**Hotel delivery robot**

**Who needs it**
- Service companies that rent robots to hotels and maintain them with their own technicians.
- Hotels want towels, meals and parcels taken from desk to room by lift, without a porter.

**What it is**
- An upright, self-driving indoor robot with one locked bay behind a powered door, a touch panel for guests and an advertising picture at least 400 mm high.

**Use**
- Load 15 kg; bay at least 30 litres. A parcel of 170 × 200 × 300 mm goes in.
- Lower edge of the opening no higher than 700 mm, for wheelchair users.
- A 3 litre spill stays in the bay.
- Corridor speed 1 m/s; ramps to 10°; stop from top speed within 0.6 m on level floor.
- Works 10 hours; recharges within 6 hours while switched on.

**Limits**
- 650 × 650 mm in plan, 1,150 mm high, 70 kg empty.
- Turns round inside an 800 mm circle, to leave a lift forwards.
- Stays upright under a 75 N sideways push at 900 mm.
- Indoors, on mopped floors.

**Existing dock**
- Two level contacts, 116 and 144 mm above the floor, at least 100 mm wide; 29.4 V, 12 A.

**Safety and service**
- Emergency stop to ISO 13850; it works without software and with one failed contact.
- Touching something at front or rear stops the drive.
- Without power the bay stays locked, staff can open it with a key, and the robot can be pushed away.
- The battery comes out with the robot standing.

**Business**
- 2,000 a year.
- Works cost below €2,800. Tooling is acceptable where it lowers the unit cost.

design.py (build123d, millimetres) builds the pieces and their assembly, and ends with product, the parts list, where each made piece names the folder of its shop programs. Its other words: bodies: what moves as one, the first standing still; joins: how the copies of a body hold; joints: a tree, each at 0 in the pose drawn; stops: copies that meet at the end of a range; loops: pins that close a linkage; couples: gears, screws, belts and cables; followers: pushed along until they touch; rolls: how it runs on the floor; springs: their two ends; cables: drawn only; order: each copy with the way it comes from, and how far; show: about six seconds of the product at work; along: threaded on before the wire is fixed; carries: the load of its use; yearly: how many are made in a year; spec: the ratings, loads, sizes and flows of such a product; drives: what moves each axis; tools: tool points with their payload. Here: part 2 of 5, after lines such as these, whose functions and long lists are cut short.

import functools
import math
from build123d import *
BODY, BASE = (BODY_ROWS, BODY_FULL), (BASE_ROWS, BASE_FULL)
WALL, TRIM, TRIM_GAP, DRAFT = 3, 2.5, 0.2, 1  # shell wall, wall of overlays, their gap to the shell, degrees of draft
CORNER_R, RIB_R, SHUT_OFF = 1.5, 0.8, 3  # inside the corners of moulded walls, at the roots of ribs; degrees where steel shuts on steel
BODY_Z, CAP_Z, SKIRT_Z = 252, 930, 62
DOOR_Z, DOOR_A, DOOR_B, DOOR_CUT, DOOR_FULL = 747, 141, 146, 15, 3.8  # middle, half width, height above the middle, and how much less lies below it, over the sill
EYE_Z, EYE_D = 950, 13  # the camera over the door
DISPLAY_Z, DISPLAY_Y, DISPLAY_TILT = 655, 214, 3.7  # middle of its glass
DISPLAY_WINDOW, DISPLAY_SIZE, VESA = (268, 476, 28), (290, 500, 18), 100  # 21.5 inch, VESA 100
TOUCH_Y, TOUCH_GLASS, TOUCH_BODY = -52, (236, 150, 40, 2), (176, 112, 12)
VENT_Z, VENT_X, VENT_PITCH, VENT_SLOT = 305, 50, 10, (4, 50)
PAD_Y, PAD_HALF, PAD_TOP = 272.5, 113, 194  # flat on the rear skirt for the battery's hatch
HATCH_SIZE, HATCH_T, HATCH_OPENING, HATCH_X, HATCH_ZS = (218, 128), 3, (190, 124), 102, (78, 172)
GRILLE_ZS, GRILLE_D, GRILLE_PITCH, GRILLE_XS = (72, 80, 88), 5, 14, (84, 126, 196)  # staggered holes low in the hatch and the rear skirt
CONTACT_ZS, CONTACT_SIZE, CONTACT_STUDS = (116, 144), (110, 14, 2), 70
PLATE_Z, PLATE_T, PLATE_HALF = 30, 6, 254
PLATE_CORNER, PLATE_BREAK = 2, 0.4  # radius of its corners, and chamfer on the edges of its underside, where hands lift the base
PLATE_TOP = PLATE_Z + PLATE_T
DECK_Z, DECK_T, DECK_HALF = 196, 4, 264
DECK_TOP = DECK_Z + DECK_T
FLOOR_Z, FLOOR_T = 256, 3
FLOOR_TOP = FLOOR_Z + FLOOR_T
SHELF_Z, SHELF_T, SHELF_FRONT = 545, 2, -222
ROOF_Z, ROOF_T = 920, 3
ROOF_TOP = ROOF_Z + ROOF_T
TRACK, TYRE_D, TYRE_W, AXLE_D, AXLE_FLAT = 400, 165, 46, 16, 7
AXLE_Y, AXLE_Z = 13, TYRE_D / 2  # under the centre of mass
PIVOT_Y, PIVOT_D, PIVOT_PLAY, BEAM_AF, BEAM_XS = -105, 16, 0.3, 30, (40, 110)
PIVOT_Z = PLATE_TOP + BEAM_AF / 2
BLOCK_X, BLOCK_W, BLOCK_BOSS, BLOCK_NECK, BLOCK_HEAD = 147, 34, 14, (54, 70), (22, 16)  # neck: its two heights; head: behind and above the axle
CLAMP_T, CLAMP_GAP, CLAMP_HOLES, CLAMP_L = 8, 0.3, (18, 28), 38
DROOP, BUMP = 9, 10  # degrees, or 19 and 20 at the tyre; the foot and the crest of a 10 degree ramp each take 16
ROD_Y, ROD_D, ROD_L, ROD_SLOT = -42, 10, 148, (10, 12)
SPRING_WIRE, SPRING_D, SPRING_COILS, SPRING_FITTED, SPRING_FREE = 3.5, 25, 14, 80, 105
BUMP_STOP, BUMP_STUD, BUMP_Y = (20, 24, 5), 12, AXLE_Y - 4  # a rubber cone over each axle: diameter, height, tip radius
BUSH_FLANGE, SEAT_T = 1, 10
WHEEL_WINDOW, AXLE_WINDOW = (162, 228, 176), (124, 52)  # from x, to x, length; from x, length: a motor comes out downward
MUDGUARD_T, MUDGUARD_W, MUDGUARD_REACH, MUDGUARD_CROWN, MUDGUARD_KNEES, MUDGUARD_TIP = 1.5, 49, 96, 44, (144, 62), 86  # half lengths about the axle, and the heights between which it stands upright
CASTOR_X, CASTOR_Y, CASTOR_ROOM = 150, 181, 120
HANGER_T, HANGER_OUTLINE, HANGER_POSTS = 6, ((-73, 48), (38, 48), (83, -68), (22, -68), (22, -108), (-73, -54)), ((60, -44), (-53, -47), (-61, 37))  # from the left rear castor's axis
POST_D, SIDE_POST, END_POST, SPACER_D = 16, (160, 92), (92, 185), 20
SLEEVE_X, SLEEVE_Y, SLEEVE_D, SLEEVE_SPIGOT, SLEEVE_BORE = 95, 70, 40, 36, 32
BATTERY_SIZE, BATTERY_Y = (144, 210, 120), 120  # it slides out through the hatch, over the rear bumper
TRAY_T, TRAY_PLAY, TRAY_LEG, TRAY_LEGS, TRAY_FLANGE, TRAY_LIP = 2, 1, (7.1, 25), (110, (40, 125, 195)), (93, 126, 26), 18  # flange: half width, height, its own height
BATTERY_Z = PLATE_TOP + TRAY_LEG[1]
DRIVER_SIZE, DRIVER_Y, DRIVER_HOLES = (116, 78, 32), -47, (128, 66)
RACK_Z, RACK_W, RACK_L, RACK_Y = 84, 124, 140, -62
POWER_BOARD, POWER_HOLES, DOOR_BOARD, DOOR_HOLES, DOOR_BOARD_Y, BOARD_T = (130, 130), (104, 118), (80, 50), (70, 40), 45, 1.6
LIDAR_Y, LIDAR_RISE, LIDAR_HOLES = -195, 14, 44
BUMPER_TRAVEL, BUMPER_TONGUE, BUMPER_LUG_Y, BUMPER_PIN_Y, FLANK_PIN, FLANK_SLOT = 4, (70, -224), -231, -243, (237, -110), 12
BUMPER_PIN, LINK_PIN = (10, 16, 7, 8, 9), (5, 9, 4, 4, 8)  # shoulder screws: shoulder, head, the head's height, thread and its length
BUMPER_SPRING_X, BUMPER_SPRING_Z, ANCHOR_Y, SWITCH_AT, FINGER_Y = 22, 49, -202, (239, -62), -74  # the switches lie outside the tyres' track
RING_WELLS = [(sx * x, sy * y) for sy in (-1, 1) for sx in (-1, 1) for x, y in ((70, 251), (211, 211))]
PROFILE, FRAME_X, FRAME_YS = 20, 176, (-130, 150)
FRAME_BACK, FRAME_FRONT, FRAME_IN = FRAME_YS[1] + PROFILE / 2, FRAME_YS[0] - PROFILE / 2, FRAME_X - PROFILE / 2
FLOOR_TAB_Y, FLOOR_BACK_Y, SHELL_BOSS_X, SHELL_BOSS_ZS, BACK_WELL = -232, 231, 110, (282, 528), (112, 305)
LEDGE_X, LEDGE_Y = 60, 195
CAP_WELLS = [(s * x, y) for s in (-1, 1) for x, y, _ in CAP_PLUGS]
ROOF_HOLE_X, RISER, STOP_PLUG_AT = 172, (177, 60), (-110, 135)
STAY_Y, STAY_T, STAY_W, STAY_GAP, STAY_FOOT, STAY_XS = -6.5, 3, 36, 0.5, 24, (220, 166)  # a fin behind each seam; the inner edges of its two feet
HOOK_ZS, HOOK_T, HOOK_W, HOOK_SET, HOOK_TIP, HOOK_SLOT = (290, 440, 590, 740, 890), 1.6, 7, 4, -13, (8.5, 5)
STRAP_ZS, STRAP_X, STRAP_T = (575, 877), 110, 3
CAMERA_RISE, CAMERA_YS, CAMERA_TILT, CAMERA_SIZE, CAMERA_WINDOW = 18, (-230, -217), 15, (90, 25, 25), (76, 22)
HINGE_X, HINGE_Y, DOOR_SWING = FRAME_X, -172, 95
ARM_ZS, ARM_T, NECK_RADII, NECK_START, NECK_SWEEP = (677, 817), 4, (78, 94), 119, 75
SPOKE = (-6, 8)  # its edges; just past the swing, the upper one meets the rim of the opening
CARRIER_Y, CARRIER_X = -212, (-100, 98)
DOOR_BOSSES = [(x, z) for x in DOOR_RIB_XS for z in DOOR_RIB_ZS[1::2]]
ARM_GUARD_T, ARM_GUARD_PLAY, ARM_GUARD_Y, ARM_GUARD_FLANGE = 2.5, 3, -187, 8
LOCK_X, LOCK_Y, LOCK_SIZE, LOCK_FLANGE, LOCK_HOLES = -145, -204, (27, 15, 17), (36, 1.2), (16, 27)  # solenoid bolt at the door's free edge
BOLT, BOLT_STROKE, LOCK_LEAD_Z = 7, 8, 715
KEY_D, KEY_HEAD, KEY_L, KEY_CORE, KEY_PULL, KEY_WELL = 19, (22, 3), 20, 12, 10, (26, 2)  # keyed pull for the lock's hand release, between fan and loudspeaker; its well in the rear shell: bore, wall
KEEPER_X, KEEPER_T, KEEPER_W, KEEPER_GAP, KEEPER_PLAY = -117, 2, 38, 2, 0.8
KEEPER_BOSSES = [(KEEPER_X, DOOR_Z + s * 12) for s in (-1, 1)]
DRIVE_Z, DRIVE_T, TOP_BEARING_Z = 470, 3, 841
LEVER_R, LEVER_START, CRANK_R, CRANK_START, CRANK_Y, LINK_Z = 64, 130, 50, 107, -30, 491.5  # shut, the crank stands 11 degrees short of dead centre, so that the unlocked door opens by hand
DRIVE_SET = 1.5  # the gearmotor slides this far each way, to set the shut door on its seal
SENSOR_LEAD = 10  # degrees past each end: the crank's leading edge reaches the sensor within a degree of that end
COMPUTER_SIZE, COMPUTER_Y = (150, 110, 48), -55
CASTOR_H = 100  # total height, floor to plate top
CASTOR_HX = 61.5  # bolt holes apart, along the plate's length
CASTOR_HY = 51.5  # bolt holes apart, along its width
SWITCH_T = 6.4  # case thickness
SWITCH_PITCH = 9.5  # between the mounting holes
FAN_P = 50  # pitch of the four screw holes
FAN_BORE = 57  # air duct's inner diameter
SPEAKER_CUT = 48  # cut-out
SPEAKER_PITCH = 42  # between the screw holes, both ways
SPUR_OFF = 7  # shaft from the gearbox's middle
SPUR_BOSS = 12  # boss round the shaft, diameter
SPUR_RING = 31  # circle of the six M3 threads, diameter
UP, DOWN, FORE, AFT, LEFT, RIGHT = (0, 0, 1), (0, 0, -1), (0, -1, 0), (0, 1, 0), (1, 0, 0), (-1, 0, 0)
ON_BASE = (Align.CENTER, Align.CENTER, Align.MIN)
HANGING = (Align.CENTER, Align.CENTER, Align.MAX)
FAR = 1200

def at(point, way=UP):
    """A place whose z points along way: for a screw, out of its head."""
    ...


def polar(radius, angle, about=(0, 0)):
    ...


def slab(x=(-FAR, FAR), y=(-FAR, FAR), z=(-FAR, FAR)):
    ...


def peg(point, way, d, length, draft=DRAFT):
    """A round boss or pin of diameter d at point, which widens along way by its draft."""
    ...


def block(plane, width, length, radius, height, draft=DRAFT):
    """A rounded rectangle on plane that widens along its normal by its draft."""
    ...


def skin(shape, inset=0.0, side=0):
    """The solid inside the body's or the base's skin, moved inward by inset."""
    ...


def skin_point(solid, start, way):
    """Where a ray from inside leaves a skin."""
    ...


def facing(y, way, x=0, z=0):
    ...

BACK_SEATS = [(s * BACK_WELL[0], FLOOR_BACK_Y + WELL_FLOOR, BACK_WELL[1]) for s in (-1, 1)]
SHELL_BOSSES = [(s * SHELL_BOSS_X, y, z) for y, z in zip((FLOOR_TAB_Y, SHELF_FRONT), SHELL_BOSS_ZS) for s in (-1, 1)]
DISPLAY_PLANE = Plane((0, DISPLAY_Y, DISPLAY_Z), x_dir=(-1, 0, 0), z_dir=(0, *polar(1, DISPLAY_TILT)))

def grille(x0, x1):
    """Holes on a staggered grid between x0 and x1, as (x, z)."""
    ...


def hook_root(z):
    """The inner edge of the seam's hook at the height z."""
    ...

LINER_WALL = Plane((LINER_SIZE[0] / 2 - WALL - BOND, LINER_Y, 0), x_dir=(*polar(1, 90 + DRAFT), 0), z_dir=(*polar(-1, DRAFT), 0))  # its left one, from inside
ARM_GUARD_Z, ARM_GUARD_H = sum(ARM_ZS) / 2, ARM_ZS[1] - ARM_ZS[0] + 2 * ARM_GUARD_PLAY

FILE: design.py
def arm_guard_body(grow):
    """What the arms sweep, and grow more all round; it widens toward the liner's wall, and most at its front, where the mould shuts in the slots."""
    radius = NECK_RADII[1] + ARM_GUARD_PLAY + grow
    front = block(Plane((LINER_WALL.origin.X, ARM_GUARD_Y + ARM_GUARD_T - grow, ARM_GUARD_Z), x_dir=UP, z_dir=(*polar(1, 90 - SHUT_OFF), 0)), FAR, FAR, 0, 200, 0)
    sides = block(Plane((HINGE_X - radius - 1, HINGE_Y, ARM_GUARD_Z), x_dir=AFT, z_dir=LEFT), 200, ARM_GUARD_H + 2 * grow, 0, radius - 11)
    swept = peg((HINGE_X, HINGE_Y, ARM_ZS[0] - 20), UP, 2 * radius, ARM_GUARD_H + 40, 0)
    body = (sides & swept & front).solid()
    return body.fillet(ARM_GUARD_T / 2 + grow, body.edges() - body.faces().sort_by(Axis.X)[-1].edges())


def arm_slots():
    return [block(Plane((HINGE_X - NECK_RADII[1] - 2, ARM_GUARD_Y, z + s * ARM_T / 2), x_dir=AFT, z_dir=LEFT), 24, ARM_T + 3, 0, 90, 0.6) for z, s in zip(ARM_ZS, (1, -1))]


@functools.cache
def make_arm_guard():
    """A hood on the liner's left wall, in which the door's two arms swing clear of the load."""
    height, length = ARM_GUARD_H + 2 * (ARM_GUARD_T + ARM_GUARD_FLANGE), HINGE_Y + NECK_RADII[1] + ARM_GUARD_PLAY + ARM_GUARD_FLANGE - ARM_GUARD_Y
    middle = LINER_WALL.to_local_coords(Vector(LINER_WALL.origin.X, ARM_GUARD_Y + (length - ARM_GUARD_FLANGE) / 2, ARM_GUARD_Z))
    with BuildPart() as guard:
        add(arm_guard_body(ARM_GUARD_T) & block(LINER_WALL.offset(1), 2 * FAR, 2 * FAR, 0, 100, 0))
        with BuildSketch(LINER_WALL):
            with Locations((middle.X, middle.Y)):
                RectangleRounded(length + ARM_GUARD_FLANGE, height + 3, 6)  # the flange, cemented to the wall
        extrude(amount=ARM_GUARD_T)
        fillet(guard.edges(Select.NEW).filter_by(LINER_WALL), ARM_GUARD_T / 2)
        add(arm_guard_body(0), mode=Mode.SUBTRACT)
        fillet(guard.edges(Select.NEW), 1.5 * ARM_GUARD_T)
        add(arm_slots(), mode=Mode.SUBTRACT)
    return guard.part


# ---- Sheet metal, all of it
def bend_radius(t):
    return t if t <= 2 else t + 1


def bent(points, t):
    """The section of a bent sheet, from the corner points of its middle line."""
    points, sides = [Vector(p) for p in points], []
    ways = [(b - a).normalized() for a, b in zip(points, points[1:])]
    across = [Vector(-way.Y, way.X) for way in ways]
    for shift in (t / 2, -t / 2):
        last, edges = points[0] + across[0] * shift, []
        for k, corner in enumerate(points[1:-1]):
            hand, middle = math.copysign(1, ways[k].cross(ways[k + 1]).Z), bend_radius(t) + t / 2
            centre = corner - ways[k] * middle * math.tan(math.radians(ways[k].get_angle(ways[k + 1])) / 2) + across[k] * hand * middle
            arc = [centre - normal * (hand * middle - shift) for normal in (across[k], (across[k] + across[k + 1]).normalized(), across[k + 1])]
            edges += [Edge.make_line(last, arc[0]), Edge.make_three_point_arc(*arc)]
            last = arc[2]
        sides.append(edges + [Edge.make_line(last, points[-1] + across[-1] * shift)])
    return Face(Wire(sides[0] + sides[1] + [Edge.make_line(sides[0][k] @ end, sides[1][k] @ end) for k, end in ((0, 0), (-1, 1))]))


def folded(plane, points, t, span):
    """A bent section on plane, from span[0] to span[1] along its normal."""
    return Solid.extrude(plane.offset(span[0]) * bent(points, t), plane.z_dir * (span[1] - span[0]))


def top_hat(width, height, foot, t, length):
    """Across x, with its feet on z = 0; width and height are outside sizes."""
    leg, top = (width - t) / 2, height - t / 2
    return folded(Plane.XZ, [(-width / 2 - foot, t / 2), (-leg, t / 2), (-leg, top), (leg, top), (leg, t / 2), (width / 2 + foot, t / 2)], t, (-length / 2, length / 2))


def tab(x, face, z, t, width, tip):
    """A tab of the plate that lies on z, bent up or down to the height tip, with its outer face at y = face; and the notch that frees it."""
    way = math.copysign(1, face)
    root = face - way * (t + bend_radius(t) + t)
    notch = slab((x - width / 2 - t, x + width / 2 + t), sorted((root, way * 400)), (z - 1, z + t + 1))
    return notch, folded(Plane.YZ, [(root - way, z + t / 2), (face - way * t / 2, z + t / 2), (face - way * t / 2, tip)], t, (x - width / 2, x + width / 2))


def rounded_square(half, front, back, corners=(0.48, 0.48)):
    """A plate's outline, of arcs that follow the skin."""
    k = 0.937
    ring = [(k * half, -k * front), (half, 0), (k * half, k * back), (0, back), (-k * half, k * back), (-half, 0), (-k * half, -k * front), (0, -front)]
    face = Face(Wire([Edge.make_three_point_arc(ring[i], ring[i + 1], ring[(i + 2) % 8]) for i in range(0, 8, 2)]))
    for way, share in zip((-1, 1), corners):
        face = face.fillet_2d(round(share * half), [v for v in face.vertices() if abs(abs(v.X) - k * half) < 0.01 and v.Y * way > 0])
    return face


def sharp_corners(face):
    """The vertices at which an outline breaks."""
    ends = [(edge @ t, edge % t) for edge in face.edges() for t in (0, 1)]
    ways = {vertex: [way for point, way in ends if (point - Vector(vertex)).length < 0.01] for vertex in face.vertices()}
    return [vertex for vertex, (one, other) in ways.items() if one.cross(other).length > 0.1]


def holes(places, d, depth=12):
    """The holes under screws or in line with them."""
    return [Solid.make_cylinder(d / 2, depth + 0.5, Plane(place * Pos(0, 0, -depth))) for place in places]


def grid(x, y, about=(0, 0)):
    return [(about[0] + sx * x / 2, about[1] + sy * y / 2) for sx in (-1, 1) for sy in (-1, 1)]


def upright(points, z, way=UP):
    return [at((x, y, z), way) for x, y in points]


def within(parents, places):
    return [parent * place for parent in parents for place in places]


CLEAR = {2: 2.4, 3: 3.4, 4: 4.5, 5: 5.5, 6: 6.6, 8: 9}  # clearance holes
CLINCH_HOLE = {3: 4.2, 4: 5.4}
HALVES = [Rot(0, 0, 0), Rot(0, 0, 180)]  # left and right wheel; front and rear bumper
SIDE_POSTS, END_POSTS = (grid(2 * x, 2 * y) for x, y in (SIDE_POST, END_POST))
CASTOR_HOLES = (CASTOR_HY, CASTOR_HX)
RODS, BUMP_POSTS = ([(s * BLOCK_X, y) for s in (1, -1)] for y in (ROD_Y, BUMP_Y))
MUDGUARDS = [Pos(s * (TRACK / 2 + 1), AXLE_Y) for s in (1, -1)]
MUDGUARD_HOLES = upright([(0, s * (MUDGUARD_CROWN - 12)) for s in (-1, 1)], DECK_TOP)
MUDGUARD_SCREWS = within(MUDGUARDS, MUDGUARD_HOLES)
BEAM_HOLES = [(s * x, PIVOT_Y) for s in (1, -1) for x in BEAM_XS]
CASTORS = grid(2 * CASTOR_X, 2 * CASTOR_Y)
CASTOR_POSTS = [(math.copysign(CASTOR_X + u, x), math.copysign(CASTOR_Y + v, y)) for x, y in CASTORS for u, v in HANGER_POSTS]
HANGER_TOP = CASTOR_H + HANGER_T
SLEEVES = [(SLEEVE_X, SLEEVE_Y), (-SLEEVE_X, SLEEVE_Y)]  # power, signals
FRAME_POSTS = [(s * FRAME_X, y) for y in FRAME_YS for s in (1, -1)]
GROMMET_HOLE, GROMMET_BORE, LIDAR_HOLE = 40, 32, (0, -138)  # the largest plug passes beside the other leads
GUARD_T, RACK_T, RACK_FOOT, LIDAR_T = 2, 2, 18, 1.5
BATTERY_PAD, PAD_SQUEEZE = (10, 3), 0.5  # rubber pads on the guard press the battery against the tray's front wall
GUARD_Y, GUARD_X, GUARD_SCREW_X = BATTERY_Y + BATTERY_SIZE[1] / 2 + BATTERY_PAD[1] - PAD_SQUEEZE, 48, 86
LIP_Z = BATTERY_Z + BATTERY_SIZE[2] + TRAY_PLAY + TRAY_T / 2  # lips on tray and guard keep it down
EAR_T, DRIVER_EAR_T, WASHER_T = 2.5, 2, 0.5  # mounting ears of the bought boxes; an M3 washer
ROUTER_SIZE, ROUTER_AT, SCREEN_PC_SIZE, CONVERTER_SIZE, CONVERTER_AT = (96, 68, 24), (-160, -20), (110, 74, 22), (74, 74, 30), (160, 10)
STANDOFF_L = 10


def ears(size, about, z):
    """The screws in the ears of a bought box that stands on z."""
    return upright(grid(size[0] + 12, size[1] - 24, about), z + EAR_T)


DRIVER_SCREWS = upright(grid(*DRIVER_HOLES, (0, DRIVER_Y)), PLATE_TOP + DRIVER_EAR_T)
TRAY_FEET = [(s * TRAY_LEGS[0] / 2, y) for y in TRAY_LEGS[1] for s in (-1, 1)]
TRAY_SCREWS = upright(TRAY_FEET, PLATE_Z, DOWN)
GUARD_SCREWS = [at((s * GUARD_SCREW_X, GUARD_Y + GUARD_T, TRAY_FLANGE[1]), AFT) for s in (-1, 1)]
HATCH_SCREWS = [at((s * HATCH_X, PAD_Y + HATCH_T, z), AFT) for s in (-1, 1) for z in HATCH_ZS]
STUDS = [(s * CONTACT_STUDS / 2, z) for z in CONTACT_ZS for s in (-1, 1)]
RACK_SCREWS = upright(grid(RACK_W - 34, RACK_L + 22, (0, RACK_Y)), PLATE_TOP + RACK_T)
ANCHOR_SCREWS = within(HALVES, upright([(s * BUMPER_SPRING_X, ANCHOR_Y + 20) for s in (-1, 1)], PLATE_TOP + 2))
BUMPER_PINS = within(HALVES, upright([(0, BUMPER_PIN_Y), *((s * FLANK_PIN[0], FLANK_PIN[1]) for s in (1, -1))], PLATE_TOP))
SWITCH_PLACES = [Pos(*SWITCH_AT, PLATE_TOP + SWITCH_T) * Rot(180, 0, 0), Pos(-SWITCH_AT[0], SWITCH_AT[1], PLATE_TOP) * Rot(0, 0, 180)]  # their levers' tips outward
SWITCH_SCREWS = within(HALVES, upright([(side * SWITCH_AT[0] + s * SWITCH_PITCH / 2, SWITCH_AT[1]) for side in (1, -1) for s in (-1, 1)], PLATE_TOP + SWITCH_T))
PLATE_SCREWS = upright(RODS + BEAM_HOLES, PLATE_Z, DOWN)
HANGER_SCREWS = upright(CASTOR_POSTS, HANGER_TOP)
CASTOR_BOLTS = [p for castor in CASTORS for p in grid(*CASTOR_HOLES, castor)]
LIDAR_FEET = upright([(s * 43, LIDAR_Y) for s in (-1, 1)], DECK_TOP + LIDAR_T)
LIDAR_SCREWS = upright(grid(LIDAR_HOLES, LIDAR_HOLES - 8, (0, LIDAR_Y)), DECK_TOP + LIDAR_RISE - LIDAR_T, DOWN)
ROUTER = Pos(*ROUTER_AT, FLOOR_TOP) * Rot(0, 0, -90)
ROUTER_SCREWS = within([ROUTER], ears(ROUTER_SIZE, (0, 0), 0))
COMPUTER_SCREWS = ears(COMPUTER_SIZE, (0, COMPUTER_Y), FLOOR_TOP)
CONVERTER_SCREWS = ears(CONVERTER_SIZE, CONVERTER_AT, FLOOR_TOP)
SCREEN_PC_SCREWS = ears(SCREEN_PC_SIZE, (0, TOUCH_Y), ROOF_TOP)
POWER_POSTS, DOOR_POSTS = grid(*POWER_HOLES, (0, RACK_Y)), grid(*DOOR_HOLES, (0, DOOR_BOARD_Y))
FAN_SCREWS = [at((x, FLOOR_BACK_Y, z), AFT) for x, z in grid(FAN_P, FAN_P, (VENT_X, VENT_Z))]
SPEAKER_SCREWS = [at((x, FLOOR_BACK_Y + 0.8, z), AFT) for x, z in grid(SPEAKER_PITCH, SPEAKER_PITCH, (-VENT_X, VENT_Z))]
CAMERA_FOOT, CAMERA_FOOT_X = 24, 28
CAMERA_MOUNTS = [Pos(0, CAMERA_YS[0], FLOOR_TOP), Pos(0, CAMERA_YS[1], SHELF_Z) * Rot(0, 180, 0)]  # one looks up, one down
CAMERA_SEAT = Pos(0, CAMERA_RISE * math.tan(math.radians(CAMERA_TILT)), CAMERA_RISE) * Rot(90 - CAMERA_TILT, 0, 0)  # on its bracket
CAMERA_FOOT_HOLES = upright([(s * CAMERA_FOOT_X, CAMERA_FOOT) for s in (-1, 1)], 2)
CAMERA_HOLES = [CAMERA_SEAT * at((s * 22.5, 0, -2), DOWN) for s in (-1, 1)]
CAMERA_FEET = within(CAMERA_MOUNTS, CAMERA_FOOT_HOLES)
EYE_Y = -176
EYE_SCREWS = [at((s * 9, EYE_Y + ROOF_T, EYE_Z), AFT) for s in (-1, 1)]
SHELF_SCREWS = [at((math.copysign(FRAME_IN - SHELF_T, x), y, SHELF_Z - 15), RIGHT if x > 0 else LEFT) for x, y in FRAME_POSTS]
DRIVE_SCREWS = [at((HINGE_X, FRAME_FRONT - DRIVE_T, DRIVE_Z - drop), FORE) for drop in (15, 33)]
BEARING_SCREWS = [at((HINGE_X, FRAME_FRONT - DRIVE_T, TOP_BEARING_Z + DRIVE_T + rise), FORE) for rise in (15, 33)]
STRAP_SCREWS = [at((s * FRAME_X, FRAME_BACK + STRAP_T, z), AFT) for s in (-1, 1) for z in STRAP_ZS]
CARRIER_SCREWS = [at((s * FRAME_X, FRAME_BACK + 2, DISPLAY_Z + rise), AFT) for s in (-1, 1) for rise in (-40, 40)]
DISPLAY_BACK = DISPLAY_PLANE.offset(-DISPLAY_SIZE[2])
VESA_SCREWS = [DISPLAY_BACK.location * at((x, y, -2), DOWN) for x, y in grid(VESA, VESA)]
LEDGES = [(s * LEDGE_X, way * LEDGE_Y) for way in (-1, 1) for s in (-1, 1)]
ROOF_HOLES = [(s * ROOF_HOLE_X, RISER[1]) for s in (1, -1)]
STAYS = [Pos(0, STAY_Y) * half for half in HALVES]
STAY_HOLES = [upright([(x + inset, STAY_FOOT - 8) for inset in (8, STAY_W - 10)], z) for x, z in zip(STAY_XS, (FLOOR_TOP + STAY_T, ROOF_TOP))]
STAY_FOOT_SCREWS, STAY_HEAD_SCREWS = (within(STAYS, places) for places in STAY_HOLES)
TIE_Z, TIE_W, TIE_T, TIE_HEAD, TIE_HOLE, TIE_EYE_T = SHELF_Z - 15, 3.6, 1.2, (6.4, 8.8, 4.6), 4.4, 1.8  # ties with a screw eye hold both risers to the shelf
TIE_BUNDLES = {"Left tie": (1, 4.8), "Right tie": (-1, 14.4)}  # side, diameter
TIES = {name: Plane((s * (FRAME_IN + (d + TIE_T + TIE_HEAD[0]) / 2), RISER[1], TIE_Z), x_dir=(s, 0, 0), z_dir=AFT).location for name, (s, d) in TIE_BUNDLES.items()}
TIE_SCREWS = [at((s * (FRAME_IN + TIE_EYE_T), RISER[1] - d / 2 - TIE_HEAD[2] - TIE_HOLE, TIE_Z), (s, 0, 0)) for s, d in TIE_BUNDLES.values()]
KEEPER_SCREWS = [at((x, CARRIER_Y + KEEPER_T, z), AFT) for x, z in KEEPER_BOSSES]

# The door's four-bar: the crank's axis lies on the chord that the lever's pin sweeps
LEVER_PIN = polar(LEVER_R, LEVER_START, (HINGE_X, HINGE_Y))
CRANK_AT = (LEVER_PIN[0], CRANK_Y)
CRANK_PIN = polar(CRANK_R, CRANK_START, CRANK_AT)
LINK_L = math.dist(LEVER_PIN, CRANK_PIN)
OPEN_REACH = math.dist(CRANK_AT, polar(LEVER_R, LEVER_START + DOOR_SWING, (HINGE_X, HINGE_Y)))
CRANK_SWEEP = round(270 - math.degrees(math.acos((OPEN_REACH ** 2 + CRANK_R ** 2 - LINK_L ** 2) / (2 * OPEN_REACH * CRANK_R))) - CRANK_START)
GEARMOTOR_HOLES = [polar(SPUR_RING / 2, angle, (0, -SPUR_OFF)) for angle in (30, 150, 210, 330)]  # four of its six
GEARMOTOR_FIXINGS = [(CRANK_AT[0] + x, CRANK_AT[1] + y) for x, y in GEARMOTOR_HOLES]
END_SENSORS = [polar(CRANK_R - 10, CRANK_START + turn, CRANK_AT) for turn in (-SENSOR_LEAD, CRANK_SWEEP + SENSOR_LEAD)]


def make_bottom_plate():
    inner, outer, length = WHEEL_WINDOW
    with BuildPart() as plate:
        with BuildSketch(Plane.XY.offset(PLATE_Z)) as outline:
            add(rounded_square(PLATE_HALF, PLATE_HALF, PLATE_HALF))
            for x, y in CASTORS:
                SlotCenterPoint((1.2 * x, 1.2 * y), (x, y), CASTOR_ROOM, mode=Mode.SUBTRACT)  # open toward the corner
            with Locations((0, AXLE_Y)), GridLocations(inner + outer, 0, 2, 1):
                RectangleRounded(outer - inner, length, 4, mode=Mode.SUBTRACT)
            with Locations((0, AXLE_Y)), GridLocations(2 * inner, 0, 2, 1):
                RectangleRounded(2 * (inner - AXLE_WINDOW[0]), AXLE_WINDOW[1], 4, mode=Mode.SUBTRACT)
            fillet(sharp_corners(outline.face()), PLATE_CORNER)
        extrude(amount=PLATE_T)
        add(holes(upright(CASTOR_POSTS, PLATE_TOP), 6) + holes(DRIVER_SCREWS + RACK_SCREWS + ANCHOR_SCREWS, 4) + holes(BUMPER_PINS, BUMPER_PIN[3]) + holes(SWITCH_SCREWS, 2, 14), mode=Mode.SUBTRACT)
        chamfer(plate.faces().sort_by(Axis.Z)[0].edges(), PLATE_BREAK)
        add(holes(PLATE_SCREWS, CLEAR[6]) + holes(TRAY_SCREWS, CLEAR[4]), mode=Mode.SUBTRACT)
    return plate.part


def make_battery_tray():
    """A channel on six clinched legs. Its front wall hooks over the battery, and its rear flanges take the guard."""
    (width, length, _), (reach, flange_z, flange_h) = BATTERY_SIZE, TRAY_FLANGE
    side, floor, front, back = width / 2 + TRAY_PLAY + TRAY_T / 2, BATTERY_Z - TRAY_T / 2, BATTERY_Y - (length + TRAY_T) / 2, GUARD_Y - TRAY_T / 2
    top, ends = flange_z + flange_h / 2, (front + 7, back - 7)
    with BuildPart() as tray:
        add(folded(Plane.XZ, [(-side, top), (-side, floor), (side, floor), (side, top)], TRAY_T, (-ends[1], -ends[0])))
        add(folded(Plane.YZ, [(ends[0] + 1, floor), (front, floor), (front, LIP_Z), (front + TRAY_LIP, LIP_Z)], TRAY_T, (-width / 4, width / 4)))
        add([folded(Plane.XY, [(s * side, ends[1] - 1), (s * side, back), (s * reach, back)], TRAY_T, (top - flange_h, top)) for s in (-1, 1)])
        add(holes(upright(TRAY_FEET, BATTERY_Z), TRAY_LEG[0], 3) + holes(GUARD_SCREWS, CLINCH_HOLE[4], 5), mode=Mode.SUBTRACT)
    return tray.part


def make_deck():
    with BuildPart() as deck:
        with BuildSketch(Plane.XY.offset(DECK_Z)):
            add(rounded_square(DECK_HALF, DECK_HALF, DECK_HALF))
            for points, d in ((SIDE_POSTS + END_POSTS + BUMP_POSTS, CLEAR[6]), (SLEEVES, SLEEVE_SPIGOT + 0.4), (RING_WELLS, CLINCH_HOLE[4])):
                with Locations(*points):
                    Circle(d / 2, mode=Mode.SUBTRACT)
        extrude(amount=DECK_T)
        add(holes(LIDAR_FEET, CLINCH_HOLE[4]) + holes(MUDGUARD_SCREWS, CLEAR[4]), mode=Mode.SUBTRACT)
    return deck.part


def make_mudguard():
    """An arch under the deck, round the tyre's whole travel. Its tips lead the spray back out through the bottom plate."""
    half = [(MUDGUARD_CROWN, DECK_Z - MUDGUARD_T / 2), *((MUDGUARD_REACH, z) for z in MUDGUARD_KNEES), (MUDGUARD_TIP, PLATE_TOP + 1)]
    with BuildPart() as guard:
        add(folded(Plane.YZ, [(-y, z) for y, z in half[::-1]] + half, MUDGUARD_T, (-MUDGUARD_W / 2, MUDGUARD_W / 2)))
        add(holes(MUDGUARD_HOLES, CLINCH_HOLE[4], 7), mode=Mode.SUBTRACT)
    return guard.part


def make_castor_hanger():
    """A plate on three posts, with a castor under it and two deck posts on it; turned over, it serves the other hand."""
    with BuildPart() as hanger:
        with BuildSketch() as outline:
            Polygon(*HANGER_OUTLINE[::-1], align=None)
            fillet(outline.vertices(), 12)
            with GridLocations(*CASTOR_HOLES, 2, 2):
                Circle(CLEAR[8] / 2, mode=Mode.SUBTRACT)
            with Locations(*HANGER_POSTS, *((x - CASTOR_X, y - CASTOR_Y) for x, y in (SIDE_POST, END_POST))):
                Circle(CLEAR[6] / 2, mode=Mode.SUBTRACT)
        extrude(amount=HANGER_T / 2, both=True)
    return hanger.part


def make_battery_guard():
    """A bar across the battery's rear face, with two fingers that hook over it."""
    reach, z, height = TRAY_FLANGE
    middle = GUARD_Y + GUARD_T / 2
    with BuildPart() as guard:
        with BuildSketch(facing(GUARD_Y, AFT, z=z)):
            RectangleRounded(2 * reach, height, 4)
        extrude(amount=GUARD_T)
        add([folded(Plane.YZ, [(middle, z), (middle, LIP_Z), (middle - TRAY_LIP, LIP_Z)], GUARD_T, (s * GUARD_X - 9, s * GUARD_X + 9)) for s in (-1, 1)])
        add(holes(GUARD_SCREWS, CLEAR[4], 3), mode=Mode.SUBTRACT)
    return guard.part


def make_battery_hatch():
    """It carries the charging strips."""
    with BuildPart() as hatch:
        with BuildSketch(Plane.XZ.offset(-PAD_Y)):
            with Locations((0, SKIRT_Z + HATCH_SIZE[1] / 2)):
                RectangleRounded(*HATCH_SIZE, 8)
            with Locations(*STUDS, *((s * HATCH_X, z) for s in (-1, 1) for z in HATCH_ZS)):
                Circle(CLEAR[4] / 2, mode=Mode.SUBTRACT)
            with Locations(*grille(-GRILLE_XS[0], GRILLE_XS[0])):
                Circle(GRILLE_D / 2, mode=Mode.SUBTRACT)
        extrude(amount=-HATCH_T)
    return hatch.part


def make_board_rack():
    """A bridge for the power board, over the servo driver and the pivot beam."""
    with BuildPart() as rack:
        add(Pos(0, RACK_Y, PLATE_TOP) * Rot(0, 0, 90) * top_hat(RACK_L, RACK_Z + RACK_T - PLATE_TOP, RACK_FOOT, RACK_T, RACK_W))
        add(holes(RACK_SCREWS, CLEAR[4], 3) + holes(upright(POWER_POSTS, RACK_Z + RACK_T), CLINCH_HOLE[3]), mode=Mode.SUBTRACT)
    return rack.part


def make_lidar_bracket():
    with BuildPart() as bracket:
        add(Pos(0, LIDAR_Y, DECK_TOP) * top_hat(66, LIDAR_RISE, 16, LIDAR_T, 52))
        add(holes(LIDAR_FEET, CLEAR[4], 3) + holes(LIDAR_SCREWS, CLEAR[3], 3), mode=Mode.SUBTRACT)
    return bracket.part


def make_spring_anchor():
    """An angle behind a bumper, with a stud for each spring."""
    with BuildPart() as anchor:
        add(folded(Plane.YZ, [(ANCHOR_Y + 32, PLATE_TOP + 1), (ANCHOR_Y + 1, PLATE_TOP + 1), (ANCHOR_Y + 1, BUMPER_SPRING_Z + 8)], 2, (-BUMPER_SPRING_X - 9, BUMPER_SPRING_X + 9)))
        add(holes(ANCHOR_SCREWS[:2], CLEAR[4], 3) + holes([at((s * BUMPER_SPRING_X, ANCHOR_Y, BUMPER_SPRING_Z), FORE) for s in (-1, 1)], 4, 3), mode=Mode.SUBTRACT)
    return anchor.part


def make_axle_clamp():
    with BuildPart() as clamp:
        with BuildSketch():
            RectangleRounded(BLOCK_W, CLAMP_L, 3)
            with GridLocations(*CLAMP_HOLES, 2, 2):
                Circle(CLEAR[5] / 2, mode=Mode.SUBTRACT)
        extrude(amount=CLAMP_T)
    return clamp.part


def make_charging_strip():
    with BuildPart() as strip:
        with BuildSketch():
            SlotOverall(*CONTACT_SIZE[:2])
            with GridLocations(CONTACT_STUDS, 0, 2, 1):
                Circle(2, mode=Mode.SUBTRACT)
        extrude(amount=CONTACT_SIZE[2])
    return strip.part


def make_floor_plate():
    """Carries the upper body. Two tabs take the front shell; the rear flange takes the rear shell, fan, loudspeaker and the door's keyed pull."""
    tabs = [tab(s * SHELL_BOSS_X, FLOOR_TAB_Y, FLOOR_Z, FLOOR_T, 24, SHELL_BOSS_ZS[0] + 9) for s in (-1, 1)] + [tab(0, FLOOR_BACK_Y, FLOOR_Z, FLOOR_T, 2 * BACK_WELL[0] + 24, VENT_Z + 38)]
    with BuildPart() as floor:
        with BuildSketch(Plane.XY.offset(FLOOR_Z)):
            add(rounded_square(259, 251, 251))
            for points, d in ((SIDE_POSTS, CLEAR[6]), (FRAME_POSTS, CLEAR[5]), (SLEEVES, SLEEVE_SPIGOT + 0.4), ([LIDAR_HOLE], GROMMET_HOLE), (DOOR_POSTS, CLINCH_HOLE[3])):
                with Locations(*points):
                    Circle(d / 2, mode=Mode.SUBTRACT)
        extrude(amount=FLOOR_T)
        add([notch for notch, _ in tabs], mode=Mode.SUBTRACT)
        add([flange for _, flange in tabs])
        add(holes(COMPUTER_SCREWS + CONVERTER_SCREWS + ROUTER_SCREWS + SPEAKER_SCREWS, 3) + holes(STAY_FOOT_SCREWS, 4), mode=Mode.SUBTRACT)
        add(holes(CAMERA_FEET[:2] + [at(p, AFT) for p in BACK_SEATS], CLINCH_HOLE[4]) + holes(FAN_SCREWS, 6, 4), mode=Mode.SUBTRACT)
        add(holes([at(p, FORE) for p in SHELL_BOSSES[:2]], 4.2, 4), mode=Mode.SUBTRACT)
        add([peg((x, FLOOR_BACK_Y + 1, VENT_Z), FORE, d, 5, 0) for x, d in ((VENT_X, FAN_BORE), (-VENT_X, SPEAKER_CUT), (0, KEY_D + 0.2))], mode=Mode.SUBTRACT)
        add([peg((x, FLOOR_BACK_Y + 1, z), FORE, 12, 5, 0) for x, _, z in SHELL_BOSSES[:2]], mode=Mode.SUBTRACT)  # a long driver reaches the front shell's screws through these
    return floor.part


def make_bay_shelf():
    side, middle = FRAME_IN - SHELF_T / 2, SHELF_Z + SHELF_T / 2
    tabs = [tab(s * SHELL_BOSS_X, SHELF_FRONT, SHELF_Z, SHELF_T, 24, SHELL_BOSS_ZS[1] - 9) for s in (-1, 1)]
    with BuildPart() as shelf:
        add(folded(Plane.XZ, [(-side, SHELF_Z - 25), (-side, middle), (side, middle), (side, SHELF_Z - 25)], SHELF_T, (-FRAME_BACK, -FRAME_FRONT)))
        with BuildSketch(Plane.XY.offset(SHELF_Z)):
            with Locations((0, SHELF_FRONT + 2)):
                RectangleRounded(2 * FRAME_IN - 14, 120, 12, align=(Align.CENTER, Align.MIN))
        extrude(amount=SHELF_T)
        add([notch for notch, _ in tabs], mode=Mode.SUBTRACT)
        add([flange for _, flange in tabs])
        add(holes(SHELF_SCREWS, CLEAR[4], 3) + holes(CAMERA_FEET[2:] + TIE_SCREWS, CLINCH_HOLE[4], 6) + holes([at(p, FORE) for p in SHELL_BOSSES[2:]], 4.2, 3), mode=Mode.SUBTRACT)
    return shelf.part

def make_roof_plate():
    notch, flange = tab(0, EYE_Y, ROOF_Z, ROOF_T, 34, EYE_Z + 12)
    with BuildPart() as roof:
        with BuildSketch(Plane.XY.offset(ROOF_Z)):
            add(rounded_square(202, 208, 207, (0.48, 0.42)))
            for points, d in ((FRAME_POSTS, CLEAR[5]), (LEDGES + CAP_WELLS, CLINCH_HOLE[4]), (ROOF_HOLES, GROMMET_HOLE)):
                with Locations(*points):
                    Circle(d / 2, mode=Mode.SUBTRACT)
        extrude(amount=ROOF_T)
        add(notch, mode=Mode.SUBTRACT)
        add(flange)
        add(holes(SCREEN_PC_SCREWS, CLINCH_HOLE[3]) + holes(EYE_SCREWS, CLEAR[3], 4) + holes(STAY_HEAD_SCREWS, CLEAR[4]), mode=Mode.SUBTRACT)
    return roof.part


def make_seam_stay():
    """A fin from floor to roof, whose edge backs the shells at their seam and whose slots take the rear shell's hooks. Drawn for the left side, on y = 0."""
    (foot, head), low, high = STAY_XS, FLOOR_TOP + 12, ROOF_Z - 12
    heights = [low + 8 + k * (high - low - 16) / 6 for k in range(7)]
    edge = [(round(skin_point(skin(BODY, WALL), (0, STAY_Y, z), LEFT).X - STAY_GAP, 1), z) for z in heights]
    with BuildPart() as stay:
        with BuildSketch(Plane.XZ):
            with BuildLine():
                for k in (0, 2, 4):
                    ThreePointArc(*edge[k:k + 3])
                Polyline(edge[-1], (head + STAY_W, high), (head, high))
                ThreePointArc((head, high), (edge[3][0] - STAY_W - 6, heights[3]), (foot, low))
                Polyline((foot, low), (foot + STAY_W, low), edge[0])
            make_face()
        extrude(amount=STAY_T / 2, both=True)
        for x, root, z in ((foot, low, FLOOR_TOP + STAY_T / 2), (head, high, ROOF_Z - STAY_T / 2)):
            add(folded(Plane.YZ, [(0, root), (0, z), (STAY_FOOT, z)], STAY_T, (x, x + STAY_W)))
        with BuildSketch(Plane.XZ):
            with Locations(*((hook_root(z) + HOOK_W + 0.4, z) for z in HOOK_ZS)):
                RectangleRounded(*HOOK_SLOT, 0.5, align=(Align.MAX, Align.CENTER))
        extrude(amount=STAY_T, both=True, mode=Mode.SUBTRACT)
        add(holes(STAY_HOLES[0], CLEAR[4], 4) + holes(STAY_HOLES[1], CLINCH_HOLE[4], 7), mode=Mode.SUBTRACT)
    return stay.part


def make_camera_bracket():
    """Its foot lies on z = 0, and its face leans back from y = 0."""
    lean = math.radians(CAMERA_TILT)
    corner = (math.tan(lean) + 1 / math.cos(lean), 1)
    with BuildPart() as bracket:
        add(folded(Plane.YZ, [(CAMERA_FOOT + 8, 1), corner, polar(CAMERA_RISE + 9, 90 - CAMERA_TILT, corner)], 2, (-36, 36)))
        add(holes(CAMERA_FOOT_HOLES, CLEAR[4], 3) + holes(CAMERA_HOLES, CLEAR[3], 3), mode=Mode.SUBTRACT)
    return bracket.part


def make_liner_strap():
    with BuildPart() as strap:
        with BuildSketch():
            RectangleRounded(2 * FRAME_X + PROFILE, PROFILE, 3)
            for x, d in ((FRAME_X, CLEAR[4]), (STRAP_X, 4.2)):
                with GridLocations(2 * x, 0, 2, 1):
                    Circle(d / 2, mode=Mode.SUBTRACT)
        extrude(amount=STRAP_T)
    return strap.part


def make_display_carrier():
    """A hat between the rear posts, whose tapered sides lean the display."""
    web, reach, stub = FRAME_IN - 1, 62, 6
    with BuildPart() as carrier:
        add(folded(Plane(DISPLAY_BACK.origin, x_dir=LEFT, z_dir=DISPLAY_BACK.y_dir), [(-web, -stub), (-web, -1), (web, -1), (web, -stub)], 2, (-reach, reach)))
        crown = [DISPLAY_BACK.from_local_coords((0, s * reach, -stub)) for s in (-1, 1)]
        for s in (-1, 1):
            add(folded(Plane.XY, [(s * web, FRAME_BACK + stub), (s * web, FRAME_BACK + 1), (s * (FRAME_X + 10), FRAME_BACK + 1)], 2, (DISPLAY_Z - reach, DISPLAY_Z + reach)))
            with BuildSketch(Plane.YZ.offset(s * web)):
                Polygon((FRAME_BACK + stub, DISPLAY_Z - reach), *((p.Y, p.Z) for p in crown), (FRAME_BACK + stub, DISPLAY_Z + reach), align=None)
            extrude(amount=1, both=True)
        add(holes(CARRIER_SCREWS + VESA_SCREWS, CLEAR[4], 3) + holes([DISPLAY_BACK.location * Pos(s * 110, 0) for s in (-1, 1)], 64, 3), mode=Mode.SUBTRACT)
    return carrier.part


def make_drive_plate():
    """Holds the door shaft's lower bush, the gearmotor and both end sensors; its tab is screwed to the post."""
    inner, left, root, back = CRANK_AT[0] - 28, FRAME_IN - DRIVE_T, FRAME_FRONT - 11, CRANK_Y + CRANK_R + 2
    with BuildPart() as plate:
        with BuildSketch(Plane.XY.offset(DRIVE_Z)) as outline:
            Polygon((inner, back), (inner, FRAME_FRONT), (HINGE_X - 25, HINGE_Y - 13), (HINGE_X + 13, HINGE_Y - 13), (HINGE_X + 13, root), (left, root), (left, back), align=None)
            fillet([v for v in outline.vertices() if abs(v.Y - root) > 1], 3)
            for points, d in (([(HINGE_X, HINGE_Y)], 12), (END_SENSORS, 8)):
                with Locations(*points):
                    Circle(d / 2, mode=Mode.SUBTRACT)
            for points, d in (([CRANK_AT], SPUR_BOSS + 0.5), (GEARMOTOR_FIXINGS, CLEAR[3])):
                with Locations(*points):
                    SlotCenterToCenter(2 * DRIVE_SET, d, rotation=90, mode=Mode.SUBTRACT)
        extrude(amount=DRIVE_T)
        middle, face = DRIVE_Z + DRIVE_T / 2, FRAME_FRONT - DRIVE_T / 2
        add(folded(Plane.YZ, [(root - 1, middle), (face, middle), (face, DRIVE_Z - 41)], DRIVE_T, (FRAME_IN, FRAME_IN + PROFILE)))
        add(holes(DRIVE_SCREWS, CLEAR[4], 4), mode=Mode.SUBTRACT)
    return plate.part


def make_hinge_bracket():
    middle, face = TOP_BEARING_Z + DRIVE_T / 2, FRAME_FRONT - DRIVE_T / 2
    with BuildPart() as bracket:
        add(folded(Plane.YZ, [(HINGE_Y, middle), (face, middle), (face, TOP_BEARING_Z + 44)], DRIVE_T, (HINGE_X - 11, HINGE_X + 11)))
        with Locations((HINGE_X, HINGE_Y, middle)):
            Cylinder(11, DRIVE_T)
            Cylinder(6, DRIVE_T, mode=Mode.SUBTRACT)
        add(holes(BEARING_SCREWS, CLEAR[4], 4), mode=Mode.SUBTRACT)
    return bracket.part


SHAFT_D, JOURNAL_D, JOURNAL_L = 12, 9.95, 9
SHAFT_ZS = (DRIVE_Z + DRIVE_T + BUSH_FLANGE, TOP_BEARING_Z - BUSH_FLANGE - 1)


def make_door_carrier():
    """A channel across the middle of the door, with two gooseneck arms that reach round the opening's edge to the shaft."""
    low, high, edge = ARM_ZS[0] + ARM_T / 2, ARM_ZS[1] - ARM_T / 2, CARRIER_Y + 20
    neck, width = sum(NECK_RADII) / 2, NECK_RADII[1] - NECK_RADII[0]
    with BuildPart() as carrier:
        add(folded(Plane.YZ, [(edge, low), (CARRIER_Y + ARM_T / 2, low), (CARRIER_Y + ARM_T / 2, high), (edge, high)], ARM_T, CARRIER_X))
        with BuildSketch(*[Plane((HINGE_X, HINGE_Y, z - ARM_T / 2)) for z in (low, high)]):
            SlotArc(Edge.make_circle(neck, start_angle=NECK_START, end_angle=NECK_START + NECK_SWEEP), width)
            with Locations(polar(neck / 2, NECK_START, polar(sum(SPOKE) / 2, NECK_START + 90))):
                Rectangle(neck, SPOKE[1] - SPOKE[0], rotation=NECK_START)
            Circle(11)
            Circle(SHAFT_D / 2 + 0.1, mode=Mode.SUBTRACT)
        extrude(amount=ARM_T)
        add(holes([at((x, CARRIER_Y, z), FORE) for x, z in DOOR_BOSSES], 4.2, ARM_T + 1), mode=Mode.SUBTRACT)
    return carrier.part


def make_door_keeper():
    """An angle on the door; the lock's bolt stands in its window."""
    leg, bolt_y = LOCK_X + LOCK_SIZE[0] / 2 + KEEPER_GAP + KEEPER_T / 2, LOCK_Y + LOCK_SIZE[2] / 2
    foot, catch = CARRIER_Y + KEEPER_T / 2, bolt_y + BOLT / 2 + KEEPER_PLAY
    with BuildPart() as keeper:
        add(folded(Plane.XY, [(KEEPER_X + 8, foot), (leg, foot), (leg, catch + 6)], KEEPER_T, (DOOR_Z - KEEPER_W / 2, DOOR_Z + KEEPER_W / 2)))
        add(slab(y=(bolt_y - BOLT / 2 - 2, catch), z=(DOOR_Z - BOLT / 2 - 3, DOOR_Z + BOLT / 2 + 3)), mode=Mode.SUBTRACT)
        add(holes(KEEPER_SCREWS, 4.2, 3), mode=Mode.SUBTRACT)
    return keeper.part


def arm(length, root, tip):
    """The outline of a lever along x, from its hub to its eye."""
    with BuildSketch() as outline:
        with BuildLine():
            lean = math.degrees(math.acos((root - tip) / length))
            hub, eye = CenterArc((0, 0), root, lean, 360 - 2 * lean), CenterArc((length, 0), tip, -lean, 2 * lean)
            Line(hub @ 1, eye @ 0)
            Line(eye @ 1, hub @ 0)
        make_face()
    return outline.sketch


LEVER_T, CRANK_T, CRANK_HUB, LINK_T = 8, 8, 9, 4


def make_door_lever():
    with BuildPart() as lever:
        extrude(arm(LEVER_R, 14, 9), LEVER_T)
        Hole(SHAFT_D / 2 + 0.1)
        with Locations((LEVER_R, 0)):
            Hole(2)
    return lever.part


def make_door_crank():
    with BuildPart() as crank:
        extrude(arm(CRANK_R, CRANK_HUB, 7), CRANK_T)
        Hole(3)
        with Locations((CRANK_R, 0)):
            Hole(2)
        add(peg((0, 0, CRANK_T / 2), RIGHT, 4, CRANK_HUB + 1, 0), mode=Mode.SUBTRACT)  # the set screw bears on the shaft's flat
    return crank.part


def make_door_link():
    with BuildPart() as link:
        with BuildSketch():
            SlotCenterToCenter(LINK_L, 15)
            with GridLocations(LINK_L, 0, 2, 1):
                Circle(3.5, mode=Mode.SUBTRACT)
        extrude(amount=LINK_T)
    return link.part


# ---- Turned, milled and sawn pieces, all of them
def turned(profile):
    """A solid of revolution about z, from (radius, height) points."""
    return Solid.revolve(Face(Wire.make_polygon([(r, 0, z) for r, z in profile])), 360, Axis.Z)


def blind(place, d, depth):
    """A tapped hole under place, with the tap drill's further depth and point."""
    core, deep = {5: 4.2, 6: 5, 8: 6.8}[d] / 2, depth + 4
    return place * turned([(0, 0), (d / 2, 0), (d / 2, -depth), (core, -depth), (core, -deep), (0, -deep - 0.6 * core)])


CHAMFER, TAP_DEPTH = 0.5, 15
POST_L, SPACER_L, CASTOR_POST_L = DECK_Z - HANGER_TOP, FLOOR_Z - DECK_TOP, CASTOR_H - PLATE_TOP
ROD_THREAD, TOMMY_Z, TOMMY_D = 62, 50, 4


def tapped_post(d, length):
    with BuildPart() as post:
        Cylinder(d / 2, length, align=ON_BASE)
        chamfer(post.edges().filter_by(GeomType.CIRCLE), CHAMFER)
        add([blind(at((0, 0, 0), DOWN), 6, TAP_DEPTH), blind(at((0, 0, length)), 6, TAP_DEPTH)], mode=Mode.SUBTRACT)
    return post.part


def make_deck_post():
    return tapped_post(POST_D, POST_L)


def spacer(length):
    with BuildPart() as part:
        Cylinder(SPACER_D / 2, length, align=ON_BASE)
        chamfer(part.edges().filter_by(GeomType.CIRCLE), CHAMFER)
        Hole(CLEAR[6] / 2)
    return part.part


def make_slot_spacer():
    return spacer(SPACER_L)


def make_castor_post():
    return spacer(CASTOR_POST_L)


PIVOT_FIT, BEAM_HALF, BEAM_END = PIVOT_D - 0.03, BLOCK_X - BLOCK_W / 2 - BUSH_FLANGE, BLOCK_X + BLOCK_W / 2 + BUSH_FLANGE + PIVOT_PLAY
PIVOT_TAP = 18


def make_pivot_beam():
    """Hexagon bar along z, with a journal at each end. The flat toward -y lies on the bottom plate, and stiffens it."""
    r = PIVOT_FIT / 2
    with BuildPart() as beam:
        with BuildSketch():
            RegularPolygon(BEAM_AF / 2, 6, major_radius=False)
        extrude(amount=BEAM_HALF, both=True)
        add(turned([(0, -BEAM_END), (r - 1, -BEAM_END), (r, 1 - BEAM_END), (r, BEAM_END - 1), (r - 1, BEAM_END), (0, BEAM_END)]))
        add([blind(at((0, 0, s * BEAM_END), (0, 0, s)), 8, PIVOT_TAP) for s in (-1, 1)], mode=Mode.SUBTRACT)
        add([blind(at((0, -BEAM_AF / 2, x), FORE), 6, TAP_DEPTH) for x, _ in BEAM_HOLES], mode=Mode.SUBTRACT)
    return beam.part


SPIGOT_L = 3


def make_cable_sleeve():
    bore, spigot, out = SLEEVE_BORE / 2, SLEEVE_SPIGOT / 2, SLEEVE_D / 2
    end = [(bore, -SPIGOT_L), (spigot - CHAMFER, -SPIGOT_L), (spigot, CHAMFER - SPIGOT_L), (spigot, 0), (out, 0)]
    with BuildPart() as sleeve:
        add(turned(end + [(r, SPACER_L - z) for r, z in end[::-1]]))
    return sleeve.part


def make_guide_rod():
    """The top carries the spring seat's M10 thread; a bar through the cross hole holds the rod while its screw is tightened."""
    with BuildPart() as rod:
        Cylinder(ROD_D / 2, ROD_L, align=ON_BASE)
        chamfer(rod.edges().group_by(Axis.Z)[0], CHAMFER)
        chamfer(rod.edges().group_by(Axis.Z)[-1], 1)
        add([blind(at((0, 0, 0), DOWN), 6, TAP_DEPTH), peg((-ROD_D, 0, TOMMY_Z), LEFT, TOMMY_D, 2 * ROD_D, 0)], mode=Mode.SUBTRACT)
    return rod.part


def block_height(z, y, turn):
    """The height over y of the block's face that is drawn at z, with the block turned up by turn."""
    return round(PIVOT_Z + (z - PIVOT_Z) / math.cos(math.radians(turn)) + (y - PIVOT_Y) * math.tan(math.radians(turn)), 1)


BUMP_POST_Z = block_height(AXLE_Z + BLOCK_HEAD[1] + BUMP_STOP[2], BUMP_Y, BUMP) + BUMP_STOP[1] - BUMP_STOP[2]
BUMP_POST_L = DECK_Z - BUMP_POST_Z


def make_bump_post():
    """It hangs under the deck, and carries the rubber cone that ends the wheel's rise."""
    return tapped_post(SPACER_D, BUMP_POST_L)


SEAT_D, SEAT_SLEEVE, SEAT_BORE, SEAT_L = 28, 16, 10.5, 40


def make_spring_seat():
    """A knurled nut for the preload, whose sleeve guides the spring."""
    with BuildPart() as seat:
        Cylinder(SEAT_D / 2, SEAT_T, align=ON_BASE)
        chamfer(seat.edges().group_by(Axis.Z)[-1], CHAMFER)
        Cylinder(SEAT_SLEEVE / 2, SEAT_L, align=HANGING)
        Hole(ROD_D / 2)
        add(turned([(0, -SEAT_L), (SEAT_BORE / 2, -SEAT_L), (SEAT_BORE / 2, -3), (0, -3 + 0.3 * SEAT_BORE)]), mode=Mode.SUBTRACT)
    return seat.part


def tube(outside, bore, length):
    with BuildPart() as ring:
        Cylinder(outside / 2, length, align=ON_BASE)
        Hole(bore / 2)
    return ring.part


STOP_RING = (20, 9.6, block_height(BLOCK_NECK[0], ROD_Y + 10, -DROOP) - PLATE_TOP)
BUMPER_SPRING = (0.6, 6, 16, 38, ANCHOR_Y - BUMPER_LUG_Y)  # wire, outside, coils, free and fitted length: 9 N at rest and 14 N tripped, a pair


def make_stop_ring():
    return tube(*STOP_RING)


def make_wheel_spring():
    return tube(SPRING_D, SPRING_D - 2 * SPRING_WIRE, SPRING_FITTED)


def make_bumper_spring():
    return tube(BUMPER_SPRING[1], BUMPER_SPRING[1] - 2 * BUMPER_SPRING[0], BUMPER_SPRING[4])


NOTCH_Z, NOTCH_Y, BUSH_SEAT, CLAMP_DEPTH = CLAMP_GAP - AXLE_FLAT, -CLAMP_L / 2 - 1, 18, 13
BLOCK_PIVOT, BLOCK_ROD_Y, BLOCK_SLOT_Y = (PIVOT_Y - AXLE_Y, PIVOT_Z - AXLE_Z), ROD_Y - AXLE_Y, ROD_Y - AXLE_Y + 1


def block_outline():
    """The wheel block from the side, as (y, z) about the axle."""
    (y, z), (under, seat), (tail, top) = BLOCK_PIVOT, (height - AXLE_Z for height in BLOCK_NECK), BLOCK_HEAD
    nose, keel, wall = y - BLOCK_BOSS, z - BLOCK_BOSS, BLOCK_ROD_Y + SPRING_D / 2 + 8.5
    corners = {(nose, keel): BLOCK_BOSS, (y + 4, keel): 10, (y + 30, under): 10, (tail, under): 4, (tail, top): 4, (wall + 11, top): 4, (wall, seat): 8.5, (nose, seat): BLOCK_BOSS}  # and their radii
    with BuildSketch() as outline:
        Polygon(*corners, align=None)
        for corner, radius in corners.items():
            fillet(outline.vertices().sort_by_distance(corner)[0], radius)
    return outline.sketch


def make_wheel_block():
    """The axle lies along x in a bore that opens downward; the clamp bears on its flat from below."""
    with BuildPart() as part:
        extrude(Plane.YZ * block_outline(), BLOCK_W / 2, both=True)
        add([slab(y=(NOTCH_Y, FAR), z=(-FAR, NOTCH_Z)), slab(y=(-AXLE_D / 2, AXLE_D / 2), z=(-FAR, 0))], mode=Mode.SUBTRACT)
        add([peg((-BLOCK_W, *centre), LEFT, d, 2 * BLOCK_W, 0) for centre, d in (((0, 0), AXLE_D), (BLOCK_PIVOT, BUSH_SEAT))], mode=Mode.SUBTRACT)
        chamfer([e for e in part.edges().filter_by(GeomType.CIRCLE) if abs(e.radius - BUSH_SEAT / 2) < 0.01], CHAMFER)
        with BuildSketch():
            with Locations((0, BLOCK_SLOT_Y)):
                SlotCenterToCenter(*ROD_SLOT, rotation=90)
        extrude(amount=-AXLE_Z, mode=Mode.SUBTRACT)
        add([blind(place, 5, CLAMP_DEPTH) for place in upright(grid(*CLAMP_HOLES), NOTCH_Z, DOWN)], mode=Mode.SUBTRACT)
    return part.part


def make_door_shaft():
    length, r, j = SHAFT_ZS[1] - SHAFT_ZS[0], SHAFT_D / 2, JOURNAL_D / 2
    end = [(0, -JOURNAL_L), (j - 1, -JOURNAL_L), (j, 1 - JOURNAL_L), (j, 0), (r, 0)]
    with BuildPart() as shaft:
        add(turned(end + [(radius, length - z) for radius, z in end[::-1]]))
    return shaft.part


GROOVE_LIP, FRAME_L = 1.8, ROOF_Z - FLOOR_TOP
GROOVE = ((10, -3.1), (10 - GROOVE_LIP, -3.1), (10 - GROOVE_LIP, -5.5), (6.6, -5.5), (3.5, -2.4))  # half of a 6 mm groove in the 20 x 20 profile
PROFILE_OUTLINE = [(x * c - y * s, x * s + y * c) for c, s in ((1, 0), (0, 1), (-1, 0), (0, -1)) for x, y in ((10, -9.3), *GROOVE, *((x, -y) for x, y in GROOVE[::-1]), (10, 9.3))]
# The tip of each bracket's screw enters a cross hole, which sets the bracket's height; all four posts are drilled alike
POST_HOLE = 4.2
POST_HOLES = [(z - FLOOR_TOP, way) for screws, way in ((SHELF_SCREWS, LEFT), (DRIVE_SCREWS + BEARING_SCREWS + STRAP_SCREWS + CARRIER_SCREWS, AFT)) for z in sorted({screw.position.Z for screw in screws})]


def make_frame_post():
    with BuildPart() as post:
        with BuildSketch():
            Polygon(*PROFILE_OUTLINE, align=None)
            Circle(2.1, mode=Mode.SUBTRACT)
        extrude(amount=FRAME_L)
        add(holes([at((0, 0, 0), DOWN), at((0, 0, FRAME_L))], 5, TAP_DEPTH), mode=Mode.SUBTRACT)
        add([peg(Vector(0, 0, z) - Vector(way) * PROFILE / 2, way, POST_HOLE, PROFILE, 0) for z, way in POST_HOLES], mode=Mode.SUBTRACT)
    return post.part


# ---- Circuit boards. Plugs are placed from each board's middle
POWER_PLUGS = {"battery": (57, -38), "drives": (-57, -38), "converter": (23, -11), "front bumper": (-16, -8), "stop": (-46, -9), "front probes": (60, 4), "charge": (41, 16), "bus": (-60, 12),
               "door": (60, 24), "main switch": (42, 28), "battery bus": (-60, 32), "left probes": (60, 42), "right probes": (-60, 46), "driver": (30, 58), "rear bumper": (-10, 58)}
FUSE_PEG = (38, -45)  # of the main fuse's holder
DOOR_PLUGS = {"supply": (23, 19), "motor": (34, 3), "shut sensor": (22, -19), "open sensor": (8, -19), "door bus": (-10, -19), "lock": (-27, 13)}


def circuit_board(size, screws):
    with BuildPart() as board:
        with BuildSketch():
            RectangleRounded(*size, 3)
            with GridLocations(*screws, 2, 2):
                Circle(1.6, mode=Mode.SUBTRACT)
        extrude(amount=BOARD_T)
    return board.part
